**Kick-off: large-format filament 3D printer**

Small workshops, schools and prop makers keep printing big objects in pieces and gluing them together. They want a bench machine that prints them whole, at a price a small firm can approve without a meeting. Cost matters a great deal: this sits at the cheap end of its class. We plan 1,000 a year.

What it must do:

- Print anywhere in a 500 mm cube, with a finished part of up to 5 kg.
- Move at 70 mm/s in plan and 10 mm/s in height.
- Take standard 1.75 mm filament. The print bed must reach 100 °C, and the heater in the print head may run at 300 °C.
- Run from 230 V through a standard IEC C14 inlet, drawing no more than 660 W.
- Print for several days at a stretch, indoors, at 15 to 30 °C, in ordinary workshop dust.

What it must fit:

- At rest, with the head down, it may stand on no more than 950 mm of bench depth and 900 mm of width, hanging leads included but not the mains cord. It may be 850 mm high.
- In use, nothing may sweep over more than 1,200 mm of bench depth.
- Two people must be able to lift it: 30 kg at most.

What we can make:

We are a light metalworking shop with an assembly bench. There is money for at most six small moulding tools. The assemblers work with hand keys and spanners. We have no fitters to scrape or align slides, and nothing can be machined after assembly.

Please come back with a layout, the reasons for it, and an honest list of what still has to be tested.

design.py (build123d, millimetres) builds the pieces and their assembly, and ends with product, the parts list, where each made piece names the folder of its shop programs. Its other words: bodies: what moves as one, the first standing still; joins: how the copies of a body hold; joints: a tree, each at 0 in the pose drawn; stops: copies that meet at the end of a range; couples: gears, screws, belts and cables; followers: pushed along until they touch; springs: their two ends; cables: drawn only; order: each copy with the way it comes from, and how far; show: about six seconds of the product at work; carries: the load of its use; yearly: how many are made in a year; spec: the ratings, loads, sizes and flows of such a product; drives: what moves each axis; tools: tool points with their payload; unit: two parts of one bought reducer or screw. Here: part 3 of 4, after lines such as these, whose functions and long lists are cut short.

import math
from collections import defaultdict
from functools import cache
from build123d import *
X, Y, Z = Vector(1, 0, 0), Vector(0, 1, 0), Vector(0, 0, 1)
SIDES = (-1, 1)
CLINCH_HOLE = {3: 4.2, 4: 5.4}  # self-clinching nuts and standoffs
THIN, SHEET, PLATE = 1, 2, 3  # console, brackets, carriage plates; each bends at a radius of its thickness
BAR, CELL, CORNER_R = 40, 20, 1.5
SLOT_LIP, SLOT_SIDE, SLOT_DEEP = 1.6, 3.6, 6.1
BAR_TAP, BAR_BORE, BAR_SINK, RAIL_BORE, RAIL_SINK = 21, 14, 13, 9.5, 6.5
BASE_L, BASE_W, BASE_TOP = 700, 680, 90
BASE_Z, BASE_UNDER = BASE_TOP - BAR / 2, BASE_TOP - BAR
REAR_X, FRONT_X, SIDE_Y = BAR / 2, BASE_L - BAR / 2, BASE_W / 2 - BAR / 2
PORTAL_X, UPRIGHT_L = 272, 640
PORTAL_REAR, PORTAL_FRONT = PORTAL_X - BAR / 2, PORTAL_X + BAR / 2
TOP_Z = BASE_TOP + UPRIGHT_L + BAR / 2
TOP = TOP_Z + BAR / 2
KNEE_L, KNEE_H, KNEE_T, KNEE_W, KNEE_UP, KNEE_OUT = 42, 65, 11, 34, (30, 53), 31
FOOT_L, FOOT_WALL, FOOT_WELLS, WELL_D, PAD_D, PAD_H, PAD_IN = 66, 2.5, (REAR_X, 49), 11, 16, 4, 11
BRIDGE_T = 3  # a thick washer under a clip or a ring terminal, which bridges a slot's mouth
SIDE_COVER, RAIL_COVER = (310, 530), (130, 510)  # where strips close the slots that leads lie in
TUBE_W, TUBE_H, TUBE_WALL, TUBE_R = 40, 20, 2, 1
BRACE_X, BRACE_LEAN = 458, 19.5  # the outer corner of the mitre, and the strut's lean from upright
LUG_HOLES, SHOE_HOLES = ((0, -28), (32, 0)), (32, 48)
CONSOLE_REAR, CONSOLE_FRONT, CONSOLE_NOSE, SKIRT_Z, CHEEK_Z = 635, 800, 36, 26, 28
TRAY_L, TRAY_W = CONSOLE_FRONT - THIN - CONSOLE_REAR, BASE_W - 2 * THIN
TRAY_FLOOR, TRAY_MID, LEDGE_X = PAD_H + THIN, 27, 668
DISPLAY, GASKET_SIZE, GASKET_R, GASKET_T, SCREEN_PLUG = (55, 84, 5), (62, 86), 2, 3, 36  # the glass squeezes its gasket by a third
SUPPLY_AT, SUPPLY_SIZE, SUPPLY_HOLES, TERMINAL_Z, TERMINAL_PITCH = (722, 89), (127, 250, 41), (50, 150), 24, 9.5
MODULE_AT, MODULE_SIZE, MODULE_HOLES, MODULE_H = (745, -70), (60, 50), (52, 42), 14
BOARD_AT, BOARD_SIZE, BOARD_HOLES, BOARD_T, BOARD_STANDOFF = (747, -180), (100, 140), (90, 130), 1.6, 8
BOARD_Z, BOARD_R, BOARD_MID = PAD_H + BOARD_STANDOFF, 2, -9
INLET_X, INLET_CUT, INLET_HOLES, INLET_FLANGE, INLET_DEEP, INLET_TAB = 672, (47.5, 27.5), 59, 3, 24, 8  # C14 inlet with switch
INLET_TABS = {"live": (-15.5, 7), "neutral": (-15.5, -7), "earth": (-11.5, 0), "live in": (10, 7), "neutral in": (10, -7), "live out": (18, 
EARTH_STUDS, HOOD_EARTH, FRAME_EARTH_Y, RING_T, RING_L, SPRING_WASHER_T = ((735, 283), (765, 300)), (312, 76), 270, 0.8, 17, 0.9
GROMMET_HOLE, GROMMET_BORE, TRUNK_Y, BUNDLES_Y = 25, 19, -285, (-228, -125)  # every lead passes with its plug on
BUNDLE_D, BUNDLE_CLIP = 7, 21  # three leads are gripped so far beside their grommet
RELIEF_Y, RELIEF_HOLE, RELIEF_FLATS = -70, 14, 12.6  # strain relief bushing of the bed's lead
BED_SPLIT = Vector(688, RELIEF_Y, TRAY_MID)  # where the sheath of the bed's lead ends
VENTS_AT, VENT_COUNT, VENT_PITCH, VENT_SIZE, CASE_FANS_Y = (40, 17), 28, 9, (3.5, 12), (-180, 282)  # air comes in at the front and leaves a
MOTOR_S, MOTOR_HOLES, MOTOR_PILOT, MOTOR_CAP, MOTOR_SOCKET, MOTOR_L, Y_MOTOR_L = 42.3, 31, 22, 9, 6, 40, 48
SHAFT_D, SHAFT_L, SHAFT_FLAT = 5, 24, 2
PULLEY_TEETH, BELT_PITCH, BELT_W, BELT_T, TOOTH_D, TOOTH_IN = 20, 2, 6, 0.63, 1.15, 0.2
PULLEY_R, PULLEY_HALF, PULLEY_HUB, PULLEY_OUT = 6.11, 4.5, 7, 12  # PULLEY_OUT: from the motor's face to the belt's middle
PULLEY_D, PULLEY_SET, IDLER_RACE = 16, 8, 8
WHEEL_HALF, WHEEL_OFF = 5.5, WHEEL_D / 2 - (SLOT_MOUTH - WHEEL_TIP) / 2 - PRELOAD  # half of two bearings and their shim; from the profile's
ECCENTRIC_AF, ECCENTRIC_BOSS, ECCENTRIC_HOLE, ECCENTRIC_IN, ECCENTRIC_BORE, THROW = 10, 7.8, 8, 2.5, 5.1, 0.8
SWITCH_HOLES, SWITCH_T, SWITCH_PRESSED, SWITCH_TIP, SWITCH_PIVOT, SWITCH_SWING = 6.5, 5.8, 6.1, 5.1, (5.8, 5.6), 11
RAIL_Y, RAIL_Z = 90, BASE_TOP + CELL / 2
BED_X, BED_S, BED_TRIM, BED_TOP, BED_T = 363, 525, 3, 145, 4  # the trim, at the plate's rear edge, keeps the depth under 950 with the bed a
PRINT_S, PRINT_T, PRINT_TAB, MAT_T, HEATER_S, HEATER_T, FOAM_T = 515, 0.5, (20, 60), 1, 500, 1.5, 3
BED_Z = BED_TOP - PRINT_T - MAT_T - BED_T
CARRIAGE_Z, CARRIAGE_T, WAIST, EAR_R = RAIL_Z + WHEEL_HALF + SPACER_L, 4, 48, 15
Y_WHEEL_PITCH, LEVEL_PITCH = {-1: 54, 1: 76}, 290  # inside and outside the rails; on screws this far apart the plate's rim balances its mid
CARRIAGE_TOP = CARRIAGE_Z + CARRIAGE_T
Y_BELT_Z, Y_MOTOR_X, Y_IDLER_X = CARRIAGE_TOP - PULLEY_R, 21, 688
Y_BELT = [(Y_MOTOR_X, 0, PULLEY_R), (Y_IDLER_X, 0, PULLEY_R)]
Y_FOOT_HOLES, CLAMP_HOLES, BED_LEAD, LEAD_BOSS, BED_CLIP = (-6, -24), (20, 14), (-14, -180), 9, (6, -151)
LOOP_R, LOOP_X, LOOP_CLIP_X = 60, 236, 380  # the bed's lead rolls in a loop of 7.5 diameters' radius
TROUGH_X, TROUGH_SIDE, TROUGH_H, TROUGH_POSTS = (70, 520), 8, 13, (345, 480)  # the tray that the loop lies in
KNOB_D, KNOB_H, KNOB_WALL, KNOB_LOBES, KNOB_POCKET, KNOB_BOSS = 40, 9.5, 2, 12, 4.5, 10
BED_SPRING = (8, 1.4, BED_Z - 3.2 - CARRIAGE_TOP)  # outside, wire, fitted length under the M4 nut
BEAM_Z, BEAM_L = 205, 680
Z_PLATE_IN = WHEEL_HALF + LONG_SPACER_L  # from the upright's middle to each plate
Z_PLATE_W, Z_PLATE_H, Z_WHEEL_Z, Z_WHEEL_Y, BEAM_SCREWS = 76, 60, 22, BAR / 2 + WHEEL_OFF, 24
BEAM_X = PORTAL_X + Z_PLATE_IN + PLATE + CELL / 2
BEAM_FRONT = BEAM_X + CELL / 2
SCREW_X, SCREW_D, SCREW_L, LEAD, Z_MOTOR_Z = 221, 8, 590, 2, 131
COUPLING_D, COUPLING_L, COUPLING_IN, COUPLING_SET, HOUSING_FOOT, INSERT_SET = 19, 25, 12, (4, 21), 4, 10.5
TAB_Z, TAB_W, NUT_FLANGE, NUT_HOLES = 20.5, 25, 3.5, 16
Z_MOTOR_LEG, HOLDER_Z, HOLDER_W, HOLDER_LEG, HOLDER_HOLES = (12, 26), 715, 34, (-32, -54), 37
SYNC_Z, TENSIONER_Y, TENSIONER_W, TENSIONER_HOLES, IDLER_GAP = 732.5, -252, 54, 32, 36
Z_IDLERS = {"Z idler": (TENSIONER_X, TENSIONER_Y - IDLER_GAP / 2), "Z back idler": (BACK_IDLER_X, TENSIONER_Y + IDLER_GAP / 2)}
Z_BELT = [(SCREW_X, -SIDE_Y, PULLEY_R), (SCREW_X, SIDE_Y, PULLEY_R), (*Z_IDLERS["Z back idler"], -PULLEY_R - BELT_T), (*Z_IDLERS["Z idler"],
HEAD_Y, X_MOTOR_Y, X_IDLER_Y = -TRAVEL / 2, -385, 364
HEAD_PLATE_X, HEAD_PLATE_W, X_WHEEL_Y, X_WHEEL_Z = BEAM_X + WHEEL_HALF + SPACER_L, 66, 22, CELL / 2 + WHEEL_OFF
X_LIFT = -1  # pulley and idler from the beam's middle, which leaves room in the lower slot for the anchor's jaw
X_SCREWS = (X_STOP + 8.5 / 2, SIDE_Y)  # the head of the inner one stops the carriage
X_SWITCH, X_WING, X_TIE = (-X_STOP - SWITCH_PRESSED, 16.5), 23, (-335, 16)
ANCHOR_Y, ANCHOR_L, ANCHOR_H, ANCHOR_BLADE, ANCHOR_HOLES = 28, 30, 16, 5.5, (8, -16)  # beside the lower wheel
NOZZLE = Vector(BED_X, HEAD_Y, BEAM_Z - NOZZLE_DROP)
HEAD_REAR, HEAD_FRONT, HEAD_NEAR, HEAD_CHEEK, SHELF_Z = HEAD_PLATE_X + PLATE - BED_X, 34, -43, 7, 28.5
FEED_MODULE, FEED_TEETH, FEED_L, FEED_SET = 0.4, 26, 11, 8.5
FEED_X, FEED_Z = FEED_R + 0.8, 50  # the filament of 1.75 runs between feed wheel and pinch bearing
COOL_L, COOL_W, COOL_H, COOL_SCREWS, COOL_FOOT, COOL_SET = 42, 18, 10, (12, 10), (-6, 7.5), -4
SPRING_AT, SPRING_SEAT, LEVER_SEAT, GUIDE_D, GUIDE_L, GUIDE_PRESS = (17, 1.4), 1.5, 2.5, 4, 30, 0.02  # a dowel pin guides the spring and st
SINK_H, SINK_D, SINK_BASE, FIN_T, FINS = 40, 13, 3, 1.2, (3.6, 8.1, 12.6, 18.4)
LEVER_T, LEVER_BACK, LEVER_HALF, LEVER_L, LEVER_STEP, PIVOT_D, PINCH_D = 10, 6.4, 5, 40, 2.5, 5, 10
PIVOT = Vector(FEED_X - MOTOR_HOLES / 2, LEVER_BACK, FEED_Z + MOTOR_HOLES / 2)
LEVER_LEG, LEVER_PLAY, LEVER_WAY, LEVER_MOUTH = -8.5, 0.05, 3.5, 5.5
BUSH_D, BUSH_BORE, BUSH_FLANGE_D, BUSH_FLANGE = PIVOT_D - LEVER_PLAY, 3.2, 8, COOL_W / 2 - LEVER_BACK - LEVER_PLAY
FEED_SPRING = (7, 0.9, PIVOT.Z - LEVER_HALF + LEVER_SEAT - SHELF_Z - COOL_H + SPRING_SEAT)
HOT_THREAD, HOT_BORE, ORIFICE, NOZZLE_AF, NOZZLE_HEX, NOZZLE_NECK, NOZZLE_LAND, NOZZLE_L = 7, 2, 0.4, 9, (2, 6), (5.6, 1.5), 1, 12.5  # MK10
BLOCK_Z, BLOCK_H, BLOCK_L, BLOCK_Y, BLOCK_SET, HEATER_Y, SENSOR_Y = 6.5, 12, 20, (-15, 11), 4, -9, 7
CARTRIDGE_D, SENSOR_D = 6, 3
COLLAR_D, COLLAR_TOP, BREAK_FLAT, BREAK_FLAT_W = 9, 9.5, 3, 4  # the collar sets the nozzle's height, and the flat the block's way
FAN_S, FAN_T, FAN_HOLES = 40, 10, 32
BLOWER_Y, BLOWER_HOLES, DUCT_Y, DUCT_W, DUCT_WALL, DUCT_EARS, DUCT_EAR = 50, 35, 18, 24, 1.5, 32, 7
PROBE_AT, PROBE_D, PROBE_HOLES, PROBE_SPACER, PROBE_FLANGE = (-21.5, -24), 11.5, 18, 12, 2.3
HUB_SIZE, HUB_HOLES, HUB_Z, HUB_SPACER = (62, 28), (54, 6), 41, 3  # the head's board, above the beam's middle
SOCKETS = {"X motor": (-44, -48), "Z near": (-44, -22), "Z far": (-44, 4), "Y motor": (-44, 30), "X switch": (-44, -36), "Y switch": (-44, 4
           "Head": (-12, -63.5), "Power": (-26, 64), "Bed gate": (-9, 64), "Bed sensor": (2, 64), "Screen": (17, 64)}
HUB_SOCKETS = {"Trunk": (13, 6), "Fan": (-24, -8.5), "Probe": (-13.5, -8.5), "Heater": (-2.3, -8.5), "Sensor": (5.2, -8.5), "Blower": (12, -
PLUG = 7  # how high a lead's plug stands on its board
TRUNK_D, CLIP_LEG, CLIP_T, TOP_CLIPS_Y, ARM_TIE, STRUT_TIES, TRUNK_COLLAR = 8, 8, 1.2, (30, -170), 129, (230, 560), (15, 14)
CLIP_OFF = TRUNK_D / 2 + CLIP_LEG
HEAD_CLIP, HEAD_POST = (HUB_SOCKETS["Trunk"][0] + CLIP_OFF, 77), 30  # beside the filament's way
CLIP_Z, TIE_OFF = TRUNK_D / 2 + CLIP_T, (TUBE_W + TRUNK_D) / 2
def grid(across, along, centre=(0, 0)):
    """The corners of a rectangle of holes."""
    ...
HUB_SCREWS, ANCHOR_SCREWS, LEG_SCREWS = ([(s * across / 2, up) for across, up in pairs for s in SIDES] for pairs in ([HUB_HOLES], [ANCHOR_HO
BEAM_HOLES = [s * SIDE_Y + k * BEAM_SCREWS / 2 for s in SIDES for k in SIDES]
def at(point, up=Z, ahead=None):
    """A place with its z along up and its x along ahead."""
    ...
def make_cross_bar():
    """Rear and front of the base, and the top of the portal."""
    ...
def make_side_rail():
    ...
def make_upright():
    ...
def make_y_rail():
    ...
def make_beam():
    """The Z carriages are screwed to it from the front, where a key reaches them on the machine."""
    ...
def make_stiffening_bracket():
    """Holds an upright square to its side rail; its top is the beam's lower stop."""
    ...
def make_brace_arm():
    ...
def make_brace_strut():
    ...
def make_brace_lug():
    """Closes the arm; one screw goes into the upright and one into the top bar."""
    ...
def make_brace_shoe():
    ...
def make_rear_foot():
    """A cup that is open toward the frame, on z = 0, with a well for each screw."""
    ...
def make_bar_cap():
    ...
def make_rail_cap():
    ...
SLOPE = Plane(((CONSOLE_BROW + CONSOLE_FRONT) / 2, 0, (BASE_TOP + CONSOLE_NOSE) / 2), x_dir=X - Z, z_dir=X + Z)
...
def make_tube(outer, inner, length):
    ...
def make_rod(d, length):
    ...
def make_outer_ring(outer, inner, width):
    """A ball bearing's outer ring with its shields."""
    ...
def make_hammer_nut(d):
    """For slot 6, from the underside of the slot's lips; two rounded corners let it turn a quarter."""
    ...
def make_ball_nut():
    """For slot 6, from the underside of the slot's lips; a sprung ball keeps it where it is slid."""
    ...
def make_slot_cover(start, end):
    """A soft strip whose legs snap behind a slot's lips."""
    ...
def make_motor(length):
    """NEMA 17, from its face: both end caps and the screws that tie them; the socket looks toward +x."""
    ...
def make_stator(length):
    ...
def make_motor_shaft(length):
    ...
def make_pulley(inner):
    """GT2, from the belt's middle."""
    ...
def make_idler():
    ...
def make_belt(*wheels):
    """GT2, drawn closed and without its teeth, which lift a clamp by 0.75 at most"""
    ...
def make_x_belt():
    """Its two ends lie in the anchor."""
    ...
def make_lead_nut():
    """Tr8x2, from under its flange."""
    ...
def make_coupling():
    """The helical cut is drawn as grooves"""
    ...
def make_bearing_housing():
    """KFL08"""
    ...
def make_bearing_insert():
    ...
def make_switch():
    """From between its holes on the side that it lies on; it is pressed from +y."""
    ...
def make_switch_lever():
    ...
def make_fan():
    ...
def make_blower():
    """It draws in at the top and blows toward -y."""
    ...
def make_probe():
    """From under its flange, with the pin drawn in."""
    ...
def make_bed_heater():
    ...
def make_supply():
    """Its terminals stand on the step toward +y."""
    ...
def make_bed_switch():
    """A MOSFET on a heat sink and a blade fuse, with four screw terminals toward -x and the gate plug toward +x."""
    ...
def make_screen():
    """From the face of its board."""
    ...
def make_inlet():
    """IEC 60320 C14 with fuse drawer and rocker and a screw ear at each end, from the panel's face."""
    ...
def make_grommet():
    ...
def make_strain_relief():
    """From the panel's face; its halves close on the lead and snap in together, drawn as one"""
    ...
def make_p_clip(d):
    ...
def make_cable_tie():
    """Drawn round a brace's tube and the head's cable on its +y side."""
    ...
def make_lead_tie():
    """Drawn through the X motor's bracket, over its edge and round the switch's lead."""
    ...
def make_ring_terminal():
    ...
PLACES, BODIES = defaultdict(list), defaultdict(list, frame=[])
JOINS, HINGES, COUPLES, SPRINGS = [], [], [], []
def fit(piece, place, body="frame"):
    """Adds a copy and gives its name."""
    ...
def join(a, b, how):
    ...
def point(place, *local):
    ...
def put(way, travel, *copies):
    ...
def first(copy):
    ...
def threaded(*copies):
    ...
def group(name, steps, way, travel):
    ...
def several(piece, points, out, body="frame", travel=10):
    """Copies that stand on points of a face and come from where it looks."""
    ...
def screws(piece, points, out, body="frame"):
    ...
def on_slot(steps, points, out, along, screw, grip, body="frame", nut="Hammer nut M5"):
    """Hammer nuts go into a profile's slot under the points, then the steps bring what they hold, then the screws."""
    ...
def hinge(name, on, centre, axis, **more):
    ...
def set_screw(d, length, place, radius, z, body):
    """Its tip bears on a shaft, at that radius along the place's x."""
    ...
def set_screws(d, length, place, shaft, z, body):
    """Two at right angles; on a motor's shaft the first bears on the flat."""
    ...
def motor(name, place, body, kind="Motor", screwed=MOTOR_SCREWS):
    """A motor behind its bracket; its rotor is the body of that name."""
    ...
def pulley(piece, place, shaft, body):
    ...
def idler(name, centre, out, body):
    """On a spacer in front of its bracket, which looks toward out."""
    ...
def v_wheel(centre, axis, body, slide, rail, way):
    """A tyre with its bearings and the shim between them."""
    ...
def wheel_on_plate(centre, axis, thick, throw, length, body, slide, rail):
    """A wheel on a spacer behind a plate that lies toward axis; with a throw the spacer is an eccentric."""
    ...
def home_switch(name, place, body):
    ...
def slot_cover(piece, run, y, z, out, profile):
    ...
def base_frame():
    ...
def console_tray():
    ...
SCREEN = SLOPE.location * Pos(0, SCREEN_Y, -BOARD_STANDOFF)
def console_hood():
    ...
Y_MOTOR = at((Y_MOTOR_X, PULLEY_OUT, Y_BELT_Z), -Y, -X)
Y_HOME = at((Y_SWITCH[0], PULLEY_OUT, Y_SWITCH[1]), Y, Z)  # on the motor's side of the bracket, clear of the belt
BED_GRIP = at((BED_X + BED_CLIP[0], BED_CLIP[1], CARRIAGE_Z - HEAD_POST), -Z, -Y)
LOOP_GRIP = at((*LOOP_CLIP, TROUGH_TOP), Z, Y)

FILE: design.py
def y_axis():
    """The carriage is the rails' gauge: the far rail's screws are tightened with the carriage run to each end."""
    steps = on_slot(put(Z, 10, fit("Y motor bracket", Pos(Y_MOTOR_X, PULLEY_OUT, BASE_TOP))), [(REAR_X, y, BASE_TOP) for y in Y_FOOT_HOLES], Z, Y, "Button screw M5x6", SHEET)
    steps += home_switch("Y switch", Y_HOME, "frame") + motor("Y rotor", Y_MOTOR, "frame", "Y motor") + pulley("Pulley", Y_MOTOR * Pos(0, 0, PULLEY_OUT), SHAFT_D, "Y rotor")
    rails = {s: fit("Y rail", at((BASE_L / 2, s * RAIL_Y, RAIL_Z), X, Y)) for s in SIDES}
    for s in SIDES:
        steps += on_slot(put(Z, 10, rails[s]), [(*p, BASE_TOP) for p in grid(FRONT_X - REAR_X, CELL, (BASE_L / 2, s * RAIL_Y))], Z, Y, "Cap screw M5x18", CELL - RAIL_SINK)
    carriage = first(fit("Bed carriage", Pos(BED_X, 0, CARRIAGE_Z), "bed"))
    for x, y, outer in Y_WHEELS:
        carriage += wheel_on_plate(Vector(BED_X + x, y, RAIL_Z), Z, CARRIAGE_T, X if outer else None, 35 if outer else 30, "bed", "Y", rails[math.copysign(1, y)])
    steps += group("carriage", carriage, X, BASE_L - BED_X + LEVEL_PITCH / 2 + 30)
    steps += on_slot(put(Z, 10, fit("Y idler bracket", Pos(Y_IDLER_X, PULLEY_OUT, BASE_TOP))), [(FRONT_X, y, BASE_TOP) for y in Y_FOOT_HOLES], Z, Y, "Button screw M5x6", SHEET)
    steps += idler("Y idler", Vector(Y_IDLER_X, 0, Y_BELT_Z), -Y, "frame") + threaded(fit("Y belt", at((0, 0, Y_BELT_Z), -Y, X)))
    steps += put(Z, 10, fit("Belt clamp", Pos(BED_X, 0, CARRIAGE_TOP + BELT_T), "bed"))
    steps += screws("Cap screw M3x6", [(*p, CARRIAGE_TOP + BELT_T + SHEET) for p in grid(*CLAMP_HOLES, (BED_X, 0))], Z, "bed")
    for x, out in ((0, -X), (BASE_L, X)):
        steps += put(out, 10, *(join(fit("Rail cap", at((x, s * RAIL_Y, RAIL_Z), out, Y)), rails[s], "press") for s in SIDES))
    return steps


def lead_ways():
    """A clip under the carriage and one on a tray hold the two ends of the loop of the bed's lead; covers keep the fixed leads in their slots."""
    steps = several("Clip post", [point(BED_GRIP, 0, 0, -HEAD_POST)], -Z, "bed") + screws("Button screw M4x10", [point(BED_GRIP, 0, 0, -HEAD_POST - CARRIAGE_T)], Z, "bed")
    steps += put(-Z, 10, fit("P-clip", BED_GRIP, "bed")) + screws("Button screw M4x8", [point(BED_GRIP, 0, 0, 2 * CLIP_T)], -Z, "bed")
    tray = first(fit("Cable tray", Pos())) + put(Z, 10, fit("P-clip", LOOP_GRIP)) + screws("Button screw M4x8", [point(LOOP_GRIP, 0, 0, 2 * CLIP_T)], Z)
    tray += several("Nut M4", [point(LOOP_GRIP, 0, 0, -THIN)], -Z)
    steps += on_slot(put(-Z, 10, *(fit("Console post", Pos(*p, TROUGH_TOP)) for p in TROUGH_SCREWS)), [(*p, BASE_TOP) for p in TROUGH_SCREWS], -Z, X, None, 0)
    steps += group("cable tray", tray, -Z, 20) + screws("Button screw M5x8", [(*p, TROUGH_TOP - THIN) for p in TROUGH_SCREWS], -Z)
    for k, s in enumerate(SIDES, 1):
        steps += slot_cover("Slot cover", SIDE_COVER, s * (SIDE_Y - BAR / 2), BASE_Z, -s * Y, f"Side rail-{k}")
        steps += slot_cover("Long slot cover", RAIL_COVER, RAIL_Y + s * CELL / 2, BASE_TOP, -Z, "Y rail-2")
    return steps


def heated_bed():
    level = lambda z: [Vector(BED_X + x, y, z) for x, y in LEVEL_SCREWS]
    plate = fit("Bed plate", Pos(BED_X, 0, BED_Z), "bed")
    heater = join(fit("Bed heater", Pos(BED_X, 0, BED_Z), "bed"), plate, "glue")
    mat = join(fit("Magnetic mat", Pos(BED_X, 0, BED_Z + BED_T), "bed"), plate, "glue")
    bed = first(plate) + screws("Countersunk screw M4x40", level(BED_Z + BED_T), Z, "bed") + several("Nut M4", level(BED_Z), -Z, "bed", 40) + put(-Z, 40, heater)
    bed += put(-Z, 40, join(fit("Bed insulation", Pos(BED_X, 0, BED_Z - HEATER_T - FOAM_T), "bed"), heater, "glue")) + put(Z, 10, mat)
    steps = several("Bed spring", level(CARRIAGE_TOP), Z, "bed") + group("heated bed", bed, Z, 40)
    for k, p in enumerate(level(CARRIAGE_Z - KNOB_H), 1):
        knob = fit("Levelling knob", Pos(p), "bed")
        nut = join(fit("Nut M4", at(p + Z * KNOB_POCKET, -Z, X), "bed"), knob, "press")
        steps += group(f"knob {k}", first(knob) + put(-Z, 8, nut), -Z, 12)
        SPRINGS.append({"copy": f"Bed spring-{k}", "from": ["bed", (p.X, p.Y, CARRIAGE_TOP)], "to": ["bed", (p.X, p.Y, CARRIAGE_TOP + BED_SPRING[2])]})
    return steps + put(Z, 10, join(fit("Build sheet", Pos(BED_X, 0, BED_TOP - PRINT_T), "bed"), mat, "magnet"))


ENDS = {-1: "near", 1: "far"}
Z_MOTORS = {s: at((SCREW_X, s * SIDE_Y, Z_MOTOR_Z), Z, -s * Y) for s in SIDES}
Z_MOTOR_NUTS, HOLDER_NUTS, KNEE_NUTS = ([start + z for z in leg] for start, leg in ((Z_MOTOR_Z, Z_MOTOR_LEG), (HOLDER_Z, HOLDER_LEG), (BASE_TOP, KNEE_UP)))


def upright(s):
    y, rotor, coupling = s * SIDE_Y, f"{ENDS[s]} Z rotor", Z_MOTORS[s] * Pos(0, 0, SHAFT_L - COUPLING_IN)
    steps = first(fit("Upright", Pos(PORTAL_X, y, BASE_TOP)))
    for out, heights in ((-X, Z_MOTOR_NUTS + HOLDER_NUTS), (X, [*KNEE_NUTS, TOP_Z + LUG_HOLES[0][1]])):  # every nut of its two slots is slid in now
        for z in sorted(heights):
            steps += put(Z, TOP - z, fit("Ball nut M5", at(Vector(PORTAL_X, y, z) + out * (BAR / 2 - SLOT_LIP), out, -Z)))
    steps += put(-X, 10, fit("Z motor bracket", Pos(SCREW_X, y, Z_MOTOR_Z))) + screws("Button screw M5x6", [(PORTAL_REAR - SHEET, y, z) for z in Z_MOTOR_NUTS], -X)
    steps += motor(rotor, Z_MOTORS[s], "frame") + put(Z, 20, fit("Coupling", coupling, rotor)) + set_screws(4, 5, coupling, SHAFT_D, COUPLING_SET[0], rotor)
    steps = group(f"{ENDS[s]} upright", steps, Z, 10) + screws("Cap screw M8x45", [(PORTAL_X, y, BASE_UNDER + BAR_SINK)], -Z)
    knee = on_slot(put(X + Z, 10, fit("Stiffening bracket", at((PORTAL_FRONT, y, BASE_TOP), -Y, X))), [(PORTAL_FRONT + KNEE_OUT, y, BASE_TOP)], Z, X, "Button screw M5x16", KNEE_T)
    return steps + knee + screws("Button screw M5x16", [(PORTAL_FRONT + KNEE_T, y, z) for z in KNEE_NUTS], X)


HEAD = Pos(NOZZLE)
FEED_MOTOR = HEAD * at((FEED_X, COOL_W / 2, FEED_Z), -Y, Z)
HUB = at((HEAD_PLATE_X + PLATE + HUB_SPACER, HEAD_Y, BEAM_Z + HUB_Z), X, Y)
PROBE_Z = SHELF_Z + PROBE_SPACER
HEAD_GRIP = at((HEAD_PLATE_X + PLATE + HEAD_POST, HEAD_Y + HEAD_CLIP[0], BEAM_Z + HEAD_CLIP[1]), X, -Y)


def hot_end():
    block = first(fit("Heater block", HEAD * Pos(0, 0, BLOCK_Z), "head"))
    block += put(Z, 10, fit("Heat break", HEAD * Pos(0, 0, NOZZLE_L), "head")) + put(-Z, 10, fit("Nozzle", HEAD, "head"))
    for piece, y, d in (("Heater cartridge", HEATER_Y, CARTRIDGE_D), ("Thermistor", SENSOR_Y, SENSOR_D)):
        place = HEAD * at((-BLOCK_L / 2, y, BLOCK_Z + BLOCK_H / 2), X, -Z)
        block += put(-X, 24, fit(piece, place, "head")) + set_screw(3, 3, place, d / 2, BLOCK_SET, "head")
    return group("hot end", block, -Z, 24) + set_screw(3, 4, HEAD, BREAK_FLAT, SHELF_Z + COOL_SET, "head")


def feeder():
    wheel, lever = FEED_MOTOR * Pos(0, 0, COOL_W / 2 - 3), HEAD * at(PIVOT, -Y, X)
    steps = motor("feed", FEED_MOTOR, "head", screwed=None) + put(-Y, 22, fit("Feed wheel", wheel, "feed")) + set_screw(3, 3, wheel, SHAFT_FLAT, FEED_SET, "feed")
    pinch, spring = lever * Pos(*LEVER_PINCH, LEVER_BACK - LEVER_STEP), point(HEAD, *SPRING_AT, SHELF_Z + COOL_H - SPRING_SEAT)
    arm = first(fit("Feed lever", lever, "lever")) + several("Washer M3", [pinch.position], -Y, "lever")
    arm += put(-Y, 8, fit("Pinch bearing inner ring", pinch * Pos(0, 0, 0.5), "lever"), fit("Pinch bearing outer ring", pinch * Pos(0, 0, 0.5), "pinch roller"))
    arm += screws("Button screw M3x8", [point(pinch, 0, 0, 4.5)], -Y, "lever")
    hinge("pinch roller", "lever", pinch.position, Y)
    steps += several("Pivot bush", [point(lever, 0, 0, -BUSH_FLANGE - LEVER_PLAY)], -Y, "head") + several("Feed spring", [spring], Z, "head", GUIDE_L) + group("feed lever", arm, -Y, 24)
    steps += screws("Button screw M3x16", [point(lever, 0, 0, LEVER_T + LEVER_PLAY)], -Y, "head")
    SPRINGS.append({"copy": "Feed spring-1", "from": ["head", tuple(spring)], "to": ["lever", tuple(spring + Z * FEED_SPRING[2])]})
    front = -COOL_W / 2 - SINK_D
    steps += put(-Y, 22, fit("Heat sink", HEAD * Pos(FEED_X, -COOL_W / 2, FEED_Z), "head"))
    steps += put(-Y, 12, fit("Fan", HEAD * at((FEED_X, front, FEED_Z + (FAN_HOLES - MOTOR_HOLES) / 2), -Y, X), "head"))
    return steps + screws("Cap screw M3x45", [point(HEAD, x, front - FAN_T, z) for x, z in FEED_SCREWS], -Y, "head")


def print_head():
    under, on = SHELF_Z - SHEET, lambda points, z: [point(HEAD, x, y, z) for x, y in points]
    steps = first(fit("Head plate", Pos(HEAD_PLATE_X, HEAD_Y, BEAM_Z), "head"))
    steps += put(X, 12, fit("Head bracket", HEAD, "head"))
    steps += screws("Button screw M3x5", [(HEAD_PLATE_X + PLATE + SHEET, HEAD_Y + y, BEAM_Z + z) for y, z in LEG_SCREWS], X, "head")
    steps += several("Probe spacer", on(PROBE_SCREWS, SHELF_Z), Z, "head") + put(Z, 45, fit("Probe", HEAD * Pos(*PROBE_AT, PROBE_Z), "head"))
    steps += screws("Cap screw M3x20", on(PROBE_SCREWS, under), -Z, "head") + several("Nut M3", on(PROBE_SCREWS, PROBE_Z + PROBE_FLANGE), Z, "head")
    for y, z, throw in ((-X_WHEEL_Y, X_WHEEL_Z, None), (X_WHEEL_Y, X_WHEEL_Z, None), (0, -X_WHEEL_Z, Y)):
        steps += wheel_on_plate(Vector(BEAM_X, HEAD_Y + y, BEAM_Z + z), X, PLATE, throw, 30, "head", "X", "Beam-1")
    bar = fit("Cooling bar", HEAD * Pos(0, 0, SHELF_Z), "head")
    guide = put(Z, 12, join(fit("Spring guide", HEAD * Pos(*SPRING_AT, SHELF_Z), "head"), bar, "press"))
    steps += group("cooling bar", first(bar) + guide, Z, 10) + screws("Button screw M3x8", on(COOL_HOLES, under), -Z, "head") + hot_end()
    steps += put(-Z, 10, fit("Blower", HEAD * at((0, BLOWER_Y, under), -Z, -X), "head")) + screws("Cap screw M2x12", on(BLOWER_SCREWS, under - FAN_T), -Z, "head")
    steps += put(-Z, 26, fit("Fan duct", HEAD, "head")) + screws("Cap screw M2x4", on(DUCT_SCREWS, under - SHEET), -Z, "head")
    hub = lambda z: [point(HUB, *p, z) for p in HUB_SCREWS]
    steps += several("Board spacer", hub(-HUB_SPACER), X, "head") + put(X, 10, fit("Head board", HUB, "head")) + screws("Button screw M3x8", hub(BOARD_T), X, "head")
    steps += several("Clip post", [point(HEAD_GRIP, 0, 0, -HEAD_POST)], X, "head") + screws("Button screw M4x8", [point(HEAD_GRIP, 0, 0, -HEAD_POST - PLATE)], -X, "head")
    return steps + feeder() + put(X, 10, fit("P-clip", HEAD_GRIP, "head")) + screws("Button screw M4x8", [point(HEAD_GRIP, 0, 0, 2 * CLIP_T)], X, "head")


def z_carriage(s):
    """Two wheels run inside the upright and one, on eccentrics, outside; two spacers tie the plates beside it."""
    y, inner = s * SIDE_Y, Z_PLATE_IN + PLATE
    fixed, ties = ([Vector(PORTAL_X, y + side * s * Z_WHEEL_Y, BEAM_Z + k * Z_WHEEL_Z) for k in SIDES] for side in SIDES)
    loose, rail = Vector(PORTAL_X, y + s * Z_WHEEL_Y, BEAM_Z), f"Upright-{SIDES.index(s) + 1}"
    steps = several("Washer M5", [loose + X * inner], X, "beam") + screws("Cap screw M5x70", [loose + X * (inner + 1)], X, "beam") + screws("Cap screw M5x65", [p + X * inner for p in fixed + ties], X, "beam")
    spacers = lambda way: [fit("Long eccentric", at(loose + way * WHEEL_HALF + Z * THROW, way, Z), "beam"), *(fit("Long spacer", at(p + way * WHEEL_HALF, way), "beam") for p in fixed)]
    steps += put(-X, 72, *spacers(X), *(fit("Tie spacer", at(p - X * Z_PLATE_IN, X), "beam") for p in ties))
    for p in (loose, *fixed):
        steps += v_wheel(p, X, "beam", "Z", rail, -X)
        steps[-1]["travel"] = 50
    steps += put(-X, 40, *spacers(-X)) + put(-X, 16, fit("Z rear plate", Pos(PORTAL_X - Z_PLATE_IN, y, BEAM_Z), "beam"))
    steps += several("Washer M5", [loose - X * inner], -X, "beam", 14) + several("Locknut M5", [loose - X * (inner + 1), *(p - X * inner for p in fixed + ties)], -X, "beam", 14)
    steps += put(Z, 14, fit("Lead nut", Pos(SCREW_X, y, BEAM_Z + TAB_Z), "beam"))
    return steps + screws("Button screw M3x8", [(SCREW_X, y + k * NUT_HOLES / 2, BEAM_Z + TAB_Z + NUT_FLANGE) for k in SIDES], Z, "beam")


X_MOTOR = at((BEAM_FRONT + SHEET, X_MOTOR_Y, BEAM_Z + X_LIFT), -X, -Z)
X_LEAD = at((BEAM_FRONT + SHEET, X_TIE[0], BEAM_Z + X_TIE[1]), -Y, X)
ANCHOR = Pos(BEAM_X, HEAD_Y + ANCHOR_Y, BEAM_Z)
X_HOME = at((BEAM_FRONT + SHEET, X_SWITCH[0], BEAM_Z + X_SWITCH[1]), X, -Z)


def beam():
    steps = first(fit("Beam", at((BEAM_X, 0, BEAM_Z), Y, X), "beam"))
    for s in SIDES:
        if s > 0:
            steps += group("print head", print_head(), Y, BEAM_L / 2 - HEAD_Y + 50)
        steps += put(-X, 10, fit("Z front plate", Pos(PORTAL_X + Z_PLATE_IN, s * SIDE_Y, BEAM_Z), "beam"))
        steps += screws("Cap screw M5x18", [(BEAM_FRONT - RAIL_SINK, y, BEAM_Z) for y in BEAM_HOLES if y * s > 0], X, "beam") + z_carriage(s)
    for s, piece, y in ((-1, "X motor bracket", X_MOTOR_Y), (1, "X idler bracket", X_IDLER_Y)):
        bracket = put(s * Y, 30, fit(piece, Pos(BEAM_FRONT + SHEET, y, BEAM_Z), "beam"))
        steps += on_slot(bracket, [(BEAM_FRONT, s * k, BEAM_Z) for k in X_SCREWS], X, Y, "Cap screw M5x6", SHEET, "beam")
    steps += motor("X rotor", X_MOTOR, "beam") + pulley("Pulley", X_MOTOR * Pos(0, 0, PULLEY_OUT), SHAFT_D, "X rotor") + home_switch("X switch", X_HOME, "beam")
    steps += idler("X idler", Vector(BEAM_X, X_IDLER_Y, BEAM_Z + X_LIFT), -X, "beam")
    steps += put(-Z, 30, fit("Belt anchor", ANCHOR, "head")) + threaded(fit("X belt", at((BEAM_X, 0, BEAM_Z), X, Y), "beam"))
    steps += screws("Cap screw M3x20", [point(ANCHOR, -ANCHOR_BLADE / 2, *p) for p in ANCHOR_SCREWS], -X, "head")
    return group("gantry", steps, Z, TOP - BEAM_Z + 20)

def lead_screw(s):
    y, rotor, axis = s * SIDE_Y, f"{ENDS[s]} Z rotor", lambda z: Z_MOTORS[s] * Pos(0, 0, z - Z_MOTOR_Z)
    coupling, foot = Z_MOTOR_Z + SHAFT_L - COUPLING_IN, Z_MOTOR_Z + SHAFT_L + COUPLING_L - 2 * COUPLING_IN
    steps = put(-X, 10, fit("Screw holder", Pos(SCREW_X, y, HOLDER_Z))) + screws("Button screw M5x6", [(PORTAL_REAR - SHEET, y, z) for z in HOLDER_NUTS], -X)
    steps += put(Z, SCREW_L, fit("Lead screw", axis(foot), rotor)) + set_screws(4, 5, axis(coupling), SCREW_D, COUPLING_SET[1], rotor)
    steps += put(Z, 36, fit("Bearing housing", Pos(SCREW_X, y, HOLDER_Z)), fit("Bearing insert", axis(HOLDER_Z), rotor))
    ears = lambda z: [(SCREW_X + k * HOLDER_HOLES / 2, y, HOLDER_Z + z) for k in SIDES]
    steps += screws("Button screw M4x10", ears(HOUSING_FOOT), Z) + several("Nut M4", ears(-SHEET), -Z, travel=25)
    return steps + set_screws(3, 3, axis(HOLDER_Z), SCREW_D, INSERT_SET, rotor) + pulley("Z pulley", axis(SYNC_Z), SCREW_D, rotor)


TOP_GRIPS = [at((PORTAL_X, y, TOP - BAR - BRIDGE_T), -Z, X) for y in TOP_CLIPS_Y]


def top_bar():
    bar = fit("Cross bar", at((PORTAL_X, 0, TOP_Z), Y, -X))
    steps = put(Z, 10, bar) + screws("Cap screw M8x45", [(PORTAL_X, s * SIDE_Y, TOP - BAR_SINK) for s in SIDES], Z)
    for s in SIDES:
        steps += put(s * Y, 10, join(fit("Bar cap", at((PORTAL_X, s * BASE_W / 2, TOP_Z), s * Y, X)), bar, "press"))
    bracket = put(-X, 10, fit("Tensioner bracket", Pos(PORTAL_REAR, TENSIONER_Y, TOP_Z)))
    steps += on_slot(bracket, [(PORTAL_REAR, TENSIONER_Y + s * TENSIONER_HOLES / 2, TOP_Z) for s in SIDES], -X, Y, "Button screw M5x6", SHEET)
    for name, centre in Z_IDLERS.items():
        steps += idler(name, Vector(*centre, SYNC_Z), Z, "frame")
    steps += threaded(fit("Z belt", Pos(0, 0, SYNC_Z)))
    seats = [point(grip, 0, 0, -BRIDGE_T) for grip in TOP_GRIPS]
    clips = several("Slot washer", seats, -Z) + put(-Z, 10, *(fit("P-clip", grip) for grip in TOP_GRIPS))
    return steps + on_slot(clips, seats, -Z, Y, "Button screw M4x10", BRIDGE_T + 2 * CLIP_T, nut="Hammer nut M4")


STRUT_OUT, STRUT_DOWN = X.rotate(Axis.Y, -BRACE_LEAN), (-Z).rotate(Axis.Y, -BRACE_LEAN)
ARMS = {s: at((PORTAL_FRONT + PLATE, s * SIDE_Y, TOP - TUBE_H / 2), X, Z) for s in SIDES}
STRUTS = {s: at(Vector(BRACE_X, s * SIDE_Y, TOP) - STRUT_OUT * TUBE_H / 2, STRUT_DOWN, STRUT_OUT) for s in SIDES}


def brace(s):
    lug, shoe = at((PORTAL_FRONT + PLATE / 2, s * SIDE_Y, TOP_Z), -s * X, -s * Y), at((FRONT_X, s * SIDE_Y, BASE_TOP + PLATE / 2), -s * Z, X)
    arm = fit("Brace arm", ARMS[s])
    strut = join(fit("Brace strut", STRUTS[s]), arm, "weld")
    welded = first(arm) + put(X, 10, strut) + put(-X, 10, join(fit("Brace lug", lug), arm, "weld")) + put(-Z, 10, join(fit("Brace shoe", shoe), strut, "weld"))
    steps = on_slot(group(f"{ENDS[s]} brace", welded, X + Z, 20), [point(shoe, 0, y, 0) - Z * PLATE / 2 for y in SHOE_HOLES], Z, Y, "Button screw M5x8", PLATE)
    on_upright, on_bar = (point(lug, *hole, 0) - X * PLATE / 2 for hole in LUG_HOLES)
    return on_slot(steps, [on_bar], X, Y, "Button screw M5x8", PLATE) + screws("Button screw M5x8", [on_upright + X * PLATE], X)


def cable_ties():
    ties = [(ARMS[-1], ARM_TIE, "Brace arm-1"), *((STRUTS[-1], z, "Brace strut-1") for z in STRUT_TIES)]
    on_brace = [join(fit("Cable tie", place * Pos(0, 0, z) * Rot(180, 0, 0)), tube, "tie") for place, z, tube in ties]
    return [{"put": [*on_brace, join(fit("Lead tie", X_LEAD, "beam"), "X motor bracket-1", "tie")], "in_place": "tied"}]


ORDER = base_frame() + console_tray() + y_axis() + lead_ways() + heated_bed() + upright(-1) + upright(1) + beam() + lead_screw(-1) + lead_screw(1)
ORDER += top_bar() + brace(-1) + brace(1) + cable_ties() + console_hood()


# ---------------------------------------------------------------- Cables


def lead(d, *way, finish="black rubber"):
    """A cable round the corners of its way; a name among them is the body that carries what follows, and a number the radius of the bends that follow."""
    corners, radii, body, radius = [], [], "frame", 4 * d
    for item in way:
        if isinstance(item, str):
            body = item
        elif isinstance(item, (int, float)):
            radius = item
        else:
            corners.append((body, Vector(item)))
            radii.append(radius)
    legs = [b - a for (_, a), (_, b) in zip(corners, corners[1:])]
    wanted = [0, *(r * math.tan(math.radians(a.get_angle(b)) / 2) for r, a, b in zip(radii[1:], legs, legs[1:])), 0]
    fits = [min(1, leg.length / (wanted[k] + wanted[k + 1] + 0.5)) for k, leg in enumerate(legs)]
    through = [(*corners[0], legs[0])]
    for k, (body, p) in enumerate(corners[1:-1], 1):
        cut = wanted[k] * min(fits[k - 1], fits[k])
        through += [(body, p - legs[k - 1].normalized() * cut, legs[k - 1]), (body, p + legs[k].normalized() * cut, legs[k])]
    through.append((*corners[-1], legs[-1]))
    kept = [item for item, after in zip(through, [*through[1:], None]) if after is None or (after[1] - item[1]).length > 1]
    return {"d": d, "finish": finish, "through": [[body, tuple(p), tuple(ahead.normalized())] for body, p, ahead in kept]}


def wires(count, d, across, *way, **more):
    """Single wires side by side."""
    return [lead(d, *(p if isinstance(p, str) else Vector(p) + across * (k - (count - 1) / 2) for p in way), **more) for k in range(count)]


def socket(name, z=BOARD_Z + BOARD_T + PLUG):
    return Vector(BOARD_AT) + Vector(*SOCKETS[name], z)


def plugged(name, z=36):
    """The last two corners of a lead that comes down into a socket of the main board."""
    return socket(name, z), socket(name)


BUNDLE = ((0.5, 1.7, 22, 46), (0.5, -1.7, 44, 37), (-2.1, 0, 38, 41))  # three leads in their clip: aside and up from its middle, then where each leaves the others, and how high it runs


def through_wall(k, place, name):
    """The corners of a lead that runs along the console's rear wall, through a clip, in at the grommet beside it and on to its socket."""
    (aside, up, inside, high), way = BUNDLE[place], SIDES[k]
    x, y, z = CONSOLE_REAR - BRIDGE_T - CLIP_T - BUNDLE_D / 2 + aside, BUNDLES_Y[k] + way * aside, TRAY_MID + up
    return [(x - 30, y + way * 2 * BUNDLE_CLIP, z), (x, y + way * 2 * BUNDLE_CLIP, z), (x, y, z), (x + inside, y, z), *plugged(name, high)]


def supply_terminal(k, out=0, z=TERMINAL_Z - 1):
    """Live, neutral, earth, three of 0 V and three of 24 V."""
    return Vector(SUPPLY_AT[0] + (k - 4) * TERMINAL_PITCH, SUPPLY_AT[1] + SUPPLY_SIZE[1] / 2 - 2 + out, z)


def module_terminal(k, out=0):
    """24 V in, the bed's two cores, 0 V in."""
    return Vector(MODULE_AT[0] - 28 - out, MODULE_AT[1] + (1.5 - k) * 8, BOARD_Z + 8)


def mains_wires():
    tab = lambda name, out=0: Vector(INLET_X + INLET_TABS[name][0], TRAY_W / 2 - INLET_DEEP - INLET_TAB - out, TRAY_MID - INLET_TABS[name][1])
    ring = lambda k, way, out=0: Vector(*EARTH_STUDS[k], TRAY_FLOOR + 2.2 + RING_T * (way == -Y)) + way * (RING_L + out)
    frame, hood = Vector(BASE_L + BRIDGE_T + 2.2, FRAME_EARTH_Y, BASE_Z - RING_L), Vector(BASE_L + THIN + 2.2, HOOD_EARTH[0], HOOD_EARTH[1] - RING_L)
    earths = [(tab("earth"), tab("earth", 24), ring(0, -X, 24), ring(0, -X)),
              (ring(0, -Y), ring(0, -Y, 12), supply_terminal(2, 16), supply_terminal(2)),
              (ring(1, -X), ring(1, -X, 18), Vector(frame.X + 8, frame.Y + 14, 22), frame - Z * 16, frame),
              (ring(1, -Y), ring(1, -Y, 16), ring(1, -Y, 16) + Vector(-25, 0, 18), Vector(725, 290, 45), Vector(745, 326, 32), hood + Vector(6, 6, -26), hood - Z * 14, hood)]
    leads = [lead(2.6, *way, finish="green plastic") for way in earths]
    for k, (pole, finish) in enumerate((("live", "brown plastic"), ("neutral", "blue plastic"))):
        out = tab(pole + " out", 22)
        leads.append(lead(2.6, tab(pole), tab(pole, 13), tab(pole + " in", 13), tab(pole + " in"), finish=finish))
        leads.append(lead(2.6, tab(pole + " out"), out, supply_terminal(k + 1, 48, out.Z), supply_terminal(k, 16), supply_terminal(k), finish=finish))
    return leads


def console_wires():
    leads = []
    for k, lane, z, end, finish in ((8, 641, 40, 0, "red plastic"), (3, 655, 40, 3, "black plastic"), (7, 645, 44, -1, "red plastic"), (4, 650, 44, 1, "black plastic")):
        turn = supply_terminal(k, 28 + k, z)
        out = [supply_terminal(k), supply_terminal(k, 12), turn, (lane, turn.Y, z)]
        if k in (3, 8):
            leads.append(lead(3.4, *out, (lane, module_terminal(end).Y, z), module_terminal(end, 18), module_terminal(end), finish=finish))
        else:
            pole = socket("Power", 17) + Vector(end * 2.5, 4)
            leads.append(lead(2.2, *out, (lane, -100 + end, z), (pole.X, -100 + end, 17), pole, finish=finish))
    gate, plug = Vector(MODULE_AT) + Vector(24, 0, BOARD_Z + 8), point(SCREEN, 0, SCREEN_PLUG, -7)
    front, fan = CONSOLE_FRONT - 8, lambda k, s: Vector(CONSOLE_REAR + THIN + FAN_T, CASE_FANS_Y[k] + s * 17, TRAY_MID - 9)
    for k, side in ((5, -1), (6, 1)):  # the far fan runs from the supply's spare terminals
        start = fan(1, -1) + Z * side * 1.2
        leads.append(lead(1.4, start, start + X * 12, Vector(668, 254, start.Z - 6), Vector(700, 254, start.Z - 6), supply_terminal(k, 42, start.Z - 2), supply_terminal(k, 12), supply_terminal(k)))
    return [*leads, *(lead(2.8, BED_SPLIT, module_terminal(k, 12), module_terminal(k)) for k in (1, 2)),
            *wires(2, 1.2, X * 2.5, BED_SPLIT, BED_SPLIT + Vector(12, 0, 11), *plugged("Bed sensor", 38), finish="white plastic"),
            *wires(2, 1.4, X * 2.5, gate, gate + Z * 18, *plugged("Bed gate", 37)),
            lead(3, plug, plug - SLOPE.z_dir * 22, (front, plug.Y - 25, 24), (front, 220, 29), (front, -102, 29), *plugged("Screen", 38)),
            *wires(2, 1.4, Y * 2.5, fan(0, 1), fan(0, 1) + X * 14, *plugged("Case fan"))]


def motor_plug(place, length, out):
    return [point(place, MOTOR_S / 2 + MOTOR_SOCKET + k, 0, MOTOR_CAP / 2 - length) for k in (0, out)]


def bed_lead():
    """Made for cable chains. From the heater it turns down beside the carriage into the moving clip, rolls in its loop, and leaves the tray's clip for the console."""
    moving, fixed = (point(grip, CLIP_OFF, 0, CLIP_Z) for grip in (BED_GRIP, LOOP_GRIP))
    heater, lying = Vector(BED_X + BED_LEAD[0], BED_LEAD[1], BED_Z - LEAD_BOSS), fixed.Z
    down = [heater, Vector(moving.X + 32, heater.Y, heater.Z), moving + X * 32, moving - X * 25, (LOOP_X + 22, moving.Y, lying)]
    onward = [(TROUGH_X[1] + 15, fixed.Y, lying), (CONSOLE_REAR - 45, RELIEF_Y, TRAY_MID), BED_SPLIT]
    return lead(TRUNK_D, "bed", LOOP_R, *down, (LOOP_X - LOOP_R, moving.Y, lying), "frame", (LOOP_X - LOOP_R, fixed.Y, lying), *onward)


def axis_leads():
    slot, under, (inner, outer) = SIDE_Y - BAR / 2 + 3.5, BASE_TOP + 3.5, (RAIL_Y + s * CELL / 2 for s in SIDES)
    z_lead = lambda s: [*(p := motor_plug(Z_MOTORS[s], MOTOR_L, 18)), (SCREW_X + 10, p[1].Y, BASE_Z), (SIDE_COVER[0] - 15, s * slot, BASE_Z), (SIDE_COVER[1] + 15, s * slot, BASE_Z), (SIDE_COVER[1] + 40, s * (slot - 32), BASE_Z)]
    in_rail = lambda y: [(RAIL_COVER[0] - 15, y, under), (RAIL_COVER[1] + 15, y, under), (RAIL_COVER[1] + 40, y, BASE_Z)]
    y_plug, x_plug = motor_plug(Y_MOTOR, Y_MOTOR_L, 16), motor_plug(X_MOTOR, MOTOR_L, 45)
    y_tag, x_tag = (point(place, 0, -4.5, SWITCH_T / 2) for place in (Y_HOME, X_HOME))
    x_tie, y_down = point(X_LEAD, 1.5, (X_WING - X_TIE[1]) / 2, 0), y_tag + Vector(-3, 14, 0)
    return [
        lead(3.5, *z_lead(-1), *through_wall(0, 0, "Z near")),
        lead(3.5, *z_lead(1), (578, -62, BASE_Z), *through_wall(1, 0, "Z far")),
        lead(3.5, *y_plug, (y_plug[1].X, y_plug[1].Y, BASE_UNDER - 3), (BAR + 18, outer, BASE_UNDER - 3), *in_rail(outer), (565, -66, BASE_Z), *through_wall(1, 1, "Y motor")),
        lead(3, y_tag, y_down, (y_down.X, y_down.Y, BASE_Z), (BAR + 40, inner, BASE_Z), *in_rail(inner), (540, -60, BASE_Z - 10), (570, -80, 36), *through_wall(1, 2, "Y switch")),
        # The X leads' slack for the climb of the beam lies beside and under the near side rail
        lead(3.5, "beam", 45, *x_plug, "frame", (352, -352, 45), (366, -346, 2), (408, -400, 2), (460, -396, 2), 16, (508, -288, 2), (315, -288, 2), (315, -242, 2), (550, -242, 2), 14, *through_wall(0, 1, "X motor")),
        lead(3, "beam", x_tag, x_tag - Y * 12, x_tie + Y * 10, x_tie - Y * 14, 35, x_tie + Vector(14, -9, -50), "frame", (325, -350, 40), (316, -346, 2), (368, -390, 2), (420, -422, 2), (470, -392, 2), 16, (516, -283, 2), (320, -283, 2), (320, -247, 2), (536, -247, 2), 14, *through_wall(0, 2, "X switch")),
        bed_lead(),
    ]


ARCH = [Vector(385, -225, 474), Vector(388, -190, 568), Vector(384, -135, 642), Vector(367, -90, 664), Vector(306, 0, 682)]  # of the head's cable, long enough for every corner of the cube


def head_leads():
    hub = lambda name, out=0: point(HUB, *HUB_SOCKETS[name], BOARD_T + PLUG + out)
    start, head = lambda name, out=5.5: ["head", hub(name), hub(name, out)], lambda *p: point(HEAD, *p)
    feed, rear, z = motor_plug(FEED_MOTOR, MOTOR_L, 14), -BLOCK_L / 2, BLOCK_Z + BLOCK_H / 2
    held, middle, near = (point(grip, CLIP_OFF, 0, CLIP_Z) for grip in (HEAD_GRIP, *TOP_GRIPS))
    tied = lambda place, along: point(place, 0, -TIE_OFF, along)
    arch = [*ARCH, middle + Vector(-6, 60, -52), middle + Y * 60]
    trunk = lead(TRUNK_D, 3 * TRUNK_D, *start("Trunk", held.X - hub("Trunk").X), held + Z * 22, held + Vector(13, 0, 72), "frame", *arch, near - Y * 25, (303, -232, 723), (303, -272, 760),
                 tied(ARMS[-1], 35), tied(ARMS[-1], ARM_TIE - 25), tied(STRUTS[-1], 7), tied(STRUTS[-1], STRUT_TIES[1] + 25), (CONSOLE_REAR - 30, TRUNK_Y, 110), (CONSOLE_REAR - 30, TRUNK_Y, TRAY_MID),
                 (CONSOLE_REAR + 30, TRUNK_Y, TRAY_MID), (socket("Head").X, TRUNK_Y, 17), socket("Head", 17) - Y * 6)
    rise = (ARCH[2] - ARCH[1]).normalized()
    collar = lead(TRUNK_COLLAR[0], *(ARCH[2] - rise * (6 + below) for below in (TRUNK_COLLAR[1], 0)))  # a rubber collar on the cable, which moves with it
    return [trunk, collar,
            *wires(2, 1.2, Y * 2, *start("Fan"), head(-12, -27, 80), head(-8, -27, 70.5)),
            *wires(5, 0.9, Y * 1.2, *start("Probe"), head(-17.5, -24, 54), head(*PROBE_AT, PROBE_Z + PROBE_FLANGE)),
            *wires(2, 1.5, Y * 2.4, *start("Heater"), head(-18, -5, SHELF_Z), head(-18, HEATER_Y, z), head(rear, HEATER_Y, z), finish="red glass fibre"),
            *wires(2, 0.8, Y * 1.6, *start("Sensor"), head(-18, 4, SHELF_Z), head(-18, SENSOR_Y, z), head(rear, SENSOR_Y, z), finish="white glass fibre"),
            *wires(2, 1.2, Y * 2, *start("Blower"), head(-18, 20, 48), head(-28, 38, 36), head(-28, 38, 21.5), head(-FAN_S / 2, 38, 21.5)),
            *wires(4, 1.2, Y * 2, *start("Feed"), feed[1] - X * 20, *feed[::-1])]


if __name__ == "__main__":
    assembly = Compound(children=[
        *[place * make_cross_bar() for place in PLACES["Cross bar"]],  # Cross bar
        *[place * make_side_rail() for place in PLACES["Side rail"]],  # Side rail
        *[place * make_upright() for place in PLACES["Upright"]],  # Upright
        *[place * make_y_rail() for place in PLACES["Y rail"]],  # Y rail
        *[place * make_beam() for place in PLACES["Beam"]],  # Beam
        *[place * make_stiffening_bracket() for place in PLACES["Stiffening bracket"]],  # Stiffening bracket
        *[place * make_brace_arm() for place in PLACES["Brace arm"]],  # Brace arm
        *[place * make_brace_strut() for place in PLACES["Brace strut"]],  # Brace strut
        *[place * make_brace_lug() for place in PLACES["Brace lug"]],  # Brace lug
        *[place * make_brace_shoe() for place in PLACES["Brace shoe"]],  # Brace shoe
        *[place * make_rear_foot() for place in PLACES["Rear foot"]],  # Rear foot
        *[place * make_bar_cap() for place in PLACES["Bar cap"]],  # Bar cap
        *[place * make_rail_cap() for place in PLACES["Rail cap"]],  # Rail cap
        *[place * make_console_tray() for place in PLACES["Console tray"]],  # Console tray
        *[place * make_console_hood() for place in PLACES["Console hood"]],  # Console hood
        *[place * make_screen_gasket() for place in PLACES["Screen gasket"]],  # Screen gasket
        *[place * make_console_post() for place in PLACES["Console post"]],  # Console post
        *[place * make_main_board() for place in PLACES["Main board"]],  # Main board
        *[place * make_head_board() for place in PLACES["Head board"]],  # Head board
        *[place * make_v_wheel() for place in PLACES["V-wheel"]],  # V-wheel
        *[place * make_wheel_spacer() for place in PLACES["Wheel spacer"]],  # Wheel spacer
        *[place * make_long_spacer() for place in PLACES["Long spacer"]],  # Long spacer
        *[place * make_tie_spacer() for place in PLACES["Tie spacer"]],  # Tie spacer
        *[place * make_idler_spacer() for place in PLACES["Idler spacer"]],  # Idler spacer
        *[place * make_eccentric() for place in PLACES["Eccentric"]],  # Eccentric
        *[place * make_long_eccentric() for place in PLACES["Long eccentric"]],  # Long eccentric
        *[place * make_bed_carriage() for place in PLACES["Bed carriage"]],  # Bed carriage
        *[place * make_belt_clamp() for place in PLACES["Belt clamp"]],  # Belt clamp
        *[place * make_bed_plate() for place in PLACES["Bed plate"]],  # Bed plate
        *[place * make_magnetic_mat() for place in PLACES["Magnetic mat"]],  # Magnetic mat
        *[place * make_build_sheet() for place in PLACES["Build sheet"]],  # Build sheet
        *[place * make_bed_insulation() for place in PLACES["Bed insulation"]],  # Bed insulation
        *[place * make_levelling_knob() for place in PLACES["Levelling knob"]],  # Levelling knob
        *[place * make_bed_spring() for place in PLACES["Bed spring"]],  # Bed spring
        *[place * make_cable_tray() for place in PLACES["Cable tray"]],  # Cable tray
        *[place * make_y_motor_bracket() for place in PLACES["Y motor bracket"]],  # Y motor bracket
        *[place * make_y_idler_bracket() for place in PLACES["Y idler bracket"]],  # Y idler bracket
        *[place * make_z_front_plate() for place in PLACES["Z front plate"]],  # Z front plate
        *[place * make_z_rear_plate() for place in PLACES["Z rear plate"]],  # Z rear plate
        *[place * make_z_motor_bracket() for place in PLACES["Z motor bracket"]],  # Z motor bracket
        *[place * make_screw_holder() for place in PLACES["Screw holder"]],  # Screw holder
        *[place * make_tensioner_bracket() for place in PLACES["Tensioner bracket"]],  # Tensioner bracket
        *[place * make_x_motor_bracket() for place in PLACES["X motor bracket"]],  # X motor bracket
        *[place * make_x_idler_bracket() for place in PLACES["X idler bracket"]],  # X idler bracket
        *[place * make_head_plate() for place in PLACES["Head plate"]],  # Head plate
        *[place * make_belt_anchor() for place in PLACES["Belt anchor"]],  # Belt anchor
        *[place * make_head_bracket() for place in PLACES["Head bracket"]],  # Head bracket
        *[place * make_cooling_bar() for place in PLACES["Cooling bar"]],  # Cooling bar
        *[place * make_heat_sink() for place in PLACES["Heat sink"]],  # Heat sink
        *[place * make_heat_break() for place in PLACES["Heat break"]],  # Heat break
        *[place * make_heater_block() for place in PLACES["Heater block"]],  # Heater block
        *[place * make_nozzle() for place in PLACES["Nozzle"]],  # Nozzle
        *[place * make_feed_wheel() for place in PLACES["Feed wheel"]],  # Feed wheel
        *[place * make_feed_lever() for place in PLACES["Feed lever"]],  # Feed lever
        *[place * make_pivot_bush() for place in PLACES["Pivot bush"]],  # Pivot bush
        *[place * make_feed_spring() for place in PLACES["Feed spring"]],  # Feed spring
        *[place * make_fan_duct() for place in PLACES["Fan duct"]],  # Fan duct
        *[place * make_motor(MOTOR_L) for place in PLACES["Motor"]],  # Motor
        *[place * make_stator(MOTOR_L) for place in PLACES["Motor stator"]],  # Motor stator
        *[place * make_motor_shaft(MOTOR_L) for place in PLACES["Motor shaft"]],  # Motor shaft
        *[place * make_motor(Y_MOTOR_L) for place in PLACES["Y motor"]],  # Y motor
        *[place * make_stator(Y_MOTOR_L) for place in PLACES["Y motor stator"]],  # Y motor stator
        *[place * make_motor_shaft(Y_MOTOR_L) for place in PLACES["Y motor shaft"]],  # Y motor shaft
        *[place * make_pulley(SHAFT_D) for place in PLACES["Pulley"]],  # Pulley
        *[place * make_pulley(SCREW_D) for place in PLACES["Z pulley"]],  # Z pulley
        *[place * make_idler() for place in PLACES["Idler"]],  # Idler
        *[place * make_tube(IDLER_RACE, 5, 2 * PULLEY_HALF) for place in PLACES["Idler race"]],  # Idler race
        *[place * make_x_belt() for place in PLACES["X belt"]],  # X belt
        *[place * make_belt(*Y_BELT) for place in PLACES["Y belt"]],  # Y belt
        *[place * make_belt(*Z_BELT) for place in PLACES["Z belt"]],  # Z belt
        *[place * make_rod(SCREW_D, SCREW_L) for place in PLACES["Lead screw"]],  # Lead screw
        *[place * make_lead_nut() for place in PLACES["Lead nut"]],  # Lead nut
        *[place * make_coupling() for place in PLACES["Coupling"]],  # Coupling
        *[place * make_bearing_housing() for place in PLACES["Bearing housing"]],  # Bearing housing
        *[place * make_bearing_insert() for place in PLACES["Bearing insert"]],  # Bearing insert
        *[place * make_outer_ring(16, 8.5, 5) for place in PLACES["Wheel bearing outer ring"]],  # Wheel bearing outer ring
        *[place * make_tube(8.5, 5, 5) for place in PLACES["Wheel bearing inner ring"]],  # Wheel bearing inner ring
        *[place * make_outer_ring(PINCH_D, 5.2, 4) for place in PLACES["Pinch bearing outer ring"]],  # Pinch bearing outer ring
        *[place * make_tube(5.2, 3, 4) for place in PLACES["Pinch bearing inner ring"]],  # Pinch bearing inner ring
        *[place * make_switch() for place in PLACES["Switch"]],  # Switch
        *[place * make_switch_lever() for place in PLACES["Switch lever"]],  # Switch lever
        *[place * make_fan() for place in PLACES["Fan"]],  # Fan
        *[place * make_blower() for place in PLACES["Blower"]],  # Blower
        *[place * make_probe() for place in PLACES["Probe"]],  # Probe
        *[place * make_rod(CARTRIDGE_D, BLOCK_L) for place in PLACES["Heater cartridge"]],  # Heater cartridge
        *[place * make_rod(SENSOR_D, 15) for place in PLACES["Thermistor"]],  # Thermistor
        *[place * make_bed_heater() for place in PLACES["Bed heater"]],  # Bed heater
        *[place * make_supply() for place in PLACES["Power supply"]],  # Power supply
        *[place * make_bed_switch() for place in PLACES["Bed switch"]],  # Bed switch
        *[place * make_screen() for place in PLACES["Touch screen"]],  # Touch screen
        *[place * make_inlet() for place in PLACES["Mains inlet"]],  # Mains inlet
        *[place * make_grommet() for place in PLACES["Grommet"]],  # Grommet
        *[place * make_strain_relief() for place in PLACES["Strain relief bushing"]],  # Strain relief bushing
        *[place * make_p_clip(TRUNK_D) for place in PLACES["P-clip"]],  # P-clip
        *[place * make_p_clip(BUNDLE_D) for place in PLACES["Bundle clip"]],  # Bundle clip
        *[place * make_slot_cover(*SIDE_COVER) for place in PLACES["Slot cover"]],  # Slot cover
        *[place * make_slot_cover(*RAIL_COVER) for place in PLACES["Long slot cover"]],  # Long slot cover
        *[place * make_cable_tie() for place in PLACES["Cable tie"]],  # Cable tie
        *[place * make_lead_tie() for place in PLACES["Lead tie"]],  # Lead tie
        *[place * make_tube(8, 4, HEAD_POST) for place in PLACES["Clip post"]],  # Clip post
        *[place * make_ring_terminal() for place in PLACES["Ring terminal"]],  # Ring terminal
        *[place * make_ring((0, 0), (PAD_D / 2, 0), (6.7, -PAD_H), (0, -PAD_H)) for place in PLACES["Rubber pad"]],  # Rubber pad
        *[place * make_tube(6, 3.2, PROBE_SPACER) for place in PLACES["Probe spacer"]],  # Probe spacer
        *[place * make_tube(6, 3.2, HUB_SPACER) for place in PLACES["Board spacer"]],  # Board spacer
        *[place * make_rod(GUIDE_D, GUIDE_L) for place in PLACES["Spring guide"]],  # Spring guide
        *[place * make_hammer_nut(4) for place in PLACES["Hammer nut M4"]],  # Hammer nut M4
        *[place * make_hammer_nut(5) for place in PLACES["Hammer nut M5"]],  # Hammer nut M5
        *[place * make_ball_nut() for place in PLACES["Ball nut M5"]],  # Ball nut M5
        *[place * make_nut(5, 1.5) for place in PLACES["Locknut M5"]],  # Locknut M5
        *[place * make_nut(2) for place in PLACES["Nut M2"]],  # Nut M2
        *[place * make_nut(3) for place in PLACES["Nut M3"]],  # Nut M3
        *[place * make_nut(4) for place in PLACES["Nut M4"]],  # Nut M4
        *[place * make_tube(7, 3.2, 0.5) for place in PLACES["Washer M3"]],  # Washer M3
        *[place * make_tube(10, 5.3, 1) for place in PLACES["Washer M5"]],  # Washer M5
        *[place * make_tube(12, 4.3, BRIDGE_T) for place in PLACES["Slot washer"]],  # Slot washer
        *[place * make_tube(7.6, 4.1, SPRING_WASHER_T) for place in PLACES["Spring washer"]],  # Spring washer
        *[place * make_ring((1.5, -0.9), (2.1, -0.9), (2.1, 0), (3.15, 0), (3.15, 1.5), (1.5, 1.5)) for place in PLACES["Clinch nut M3"]],  # Clinch nut M3
        *[place * make_ring((2, -0.9), (2.7, -0.9), (2.7, 0), (3.95, 0), (3.95, 2), (2, 2)) for place in PLACES["Clinch nut M4"]],  # Clinch nut M4
        *[place * make_tube(CLINCH_HOLE[3], 3, BOARD_STANDOFF) for place in PLACES["Standoff M3x8"]],  # Standoff M3x8
        *[place * make_rod(4, 10) for place in PLACES["Earth stud"]],  # Earth stud
        *[place * make_levelling_screw() for place in PLACES["Countersunk screw M4x40"]],  # Countersunk screw M4x40
        *[place * make_cap_screw(2, 4) for place in PLACES["Cap screw M2x4"]],  # Cap screw M2x4
        *[place * make_cap_screw(2, 10) for place in PLACES["Cap screw M2x10"]],  # Cap screw M2x10
        *[place * make_cap_screw(2, 12) for place in PLACES["Cap screw M2x12"]],  # Cap screw M2x12
        *[place * make_cap_screw(3, 6) for place in PLACES["Cap screw M3x6"]],  # Cap screw M3x6
        *[place * make_cap_screw(3, 20) for place in PLACES["Cap screw M3x20"]],  # Cap screw M3x20
        *[place * make_cap_screw(3, 45) for place in PLACES["Cap screw M3x45"]],  # Cap screw M3x45
        *[place * make_cap_screw(5, 6) for place in PLACES["Cap screw M5x6"]],  # Cap screw M5x6
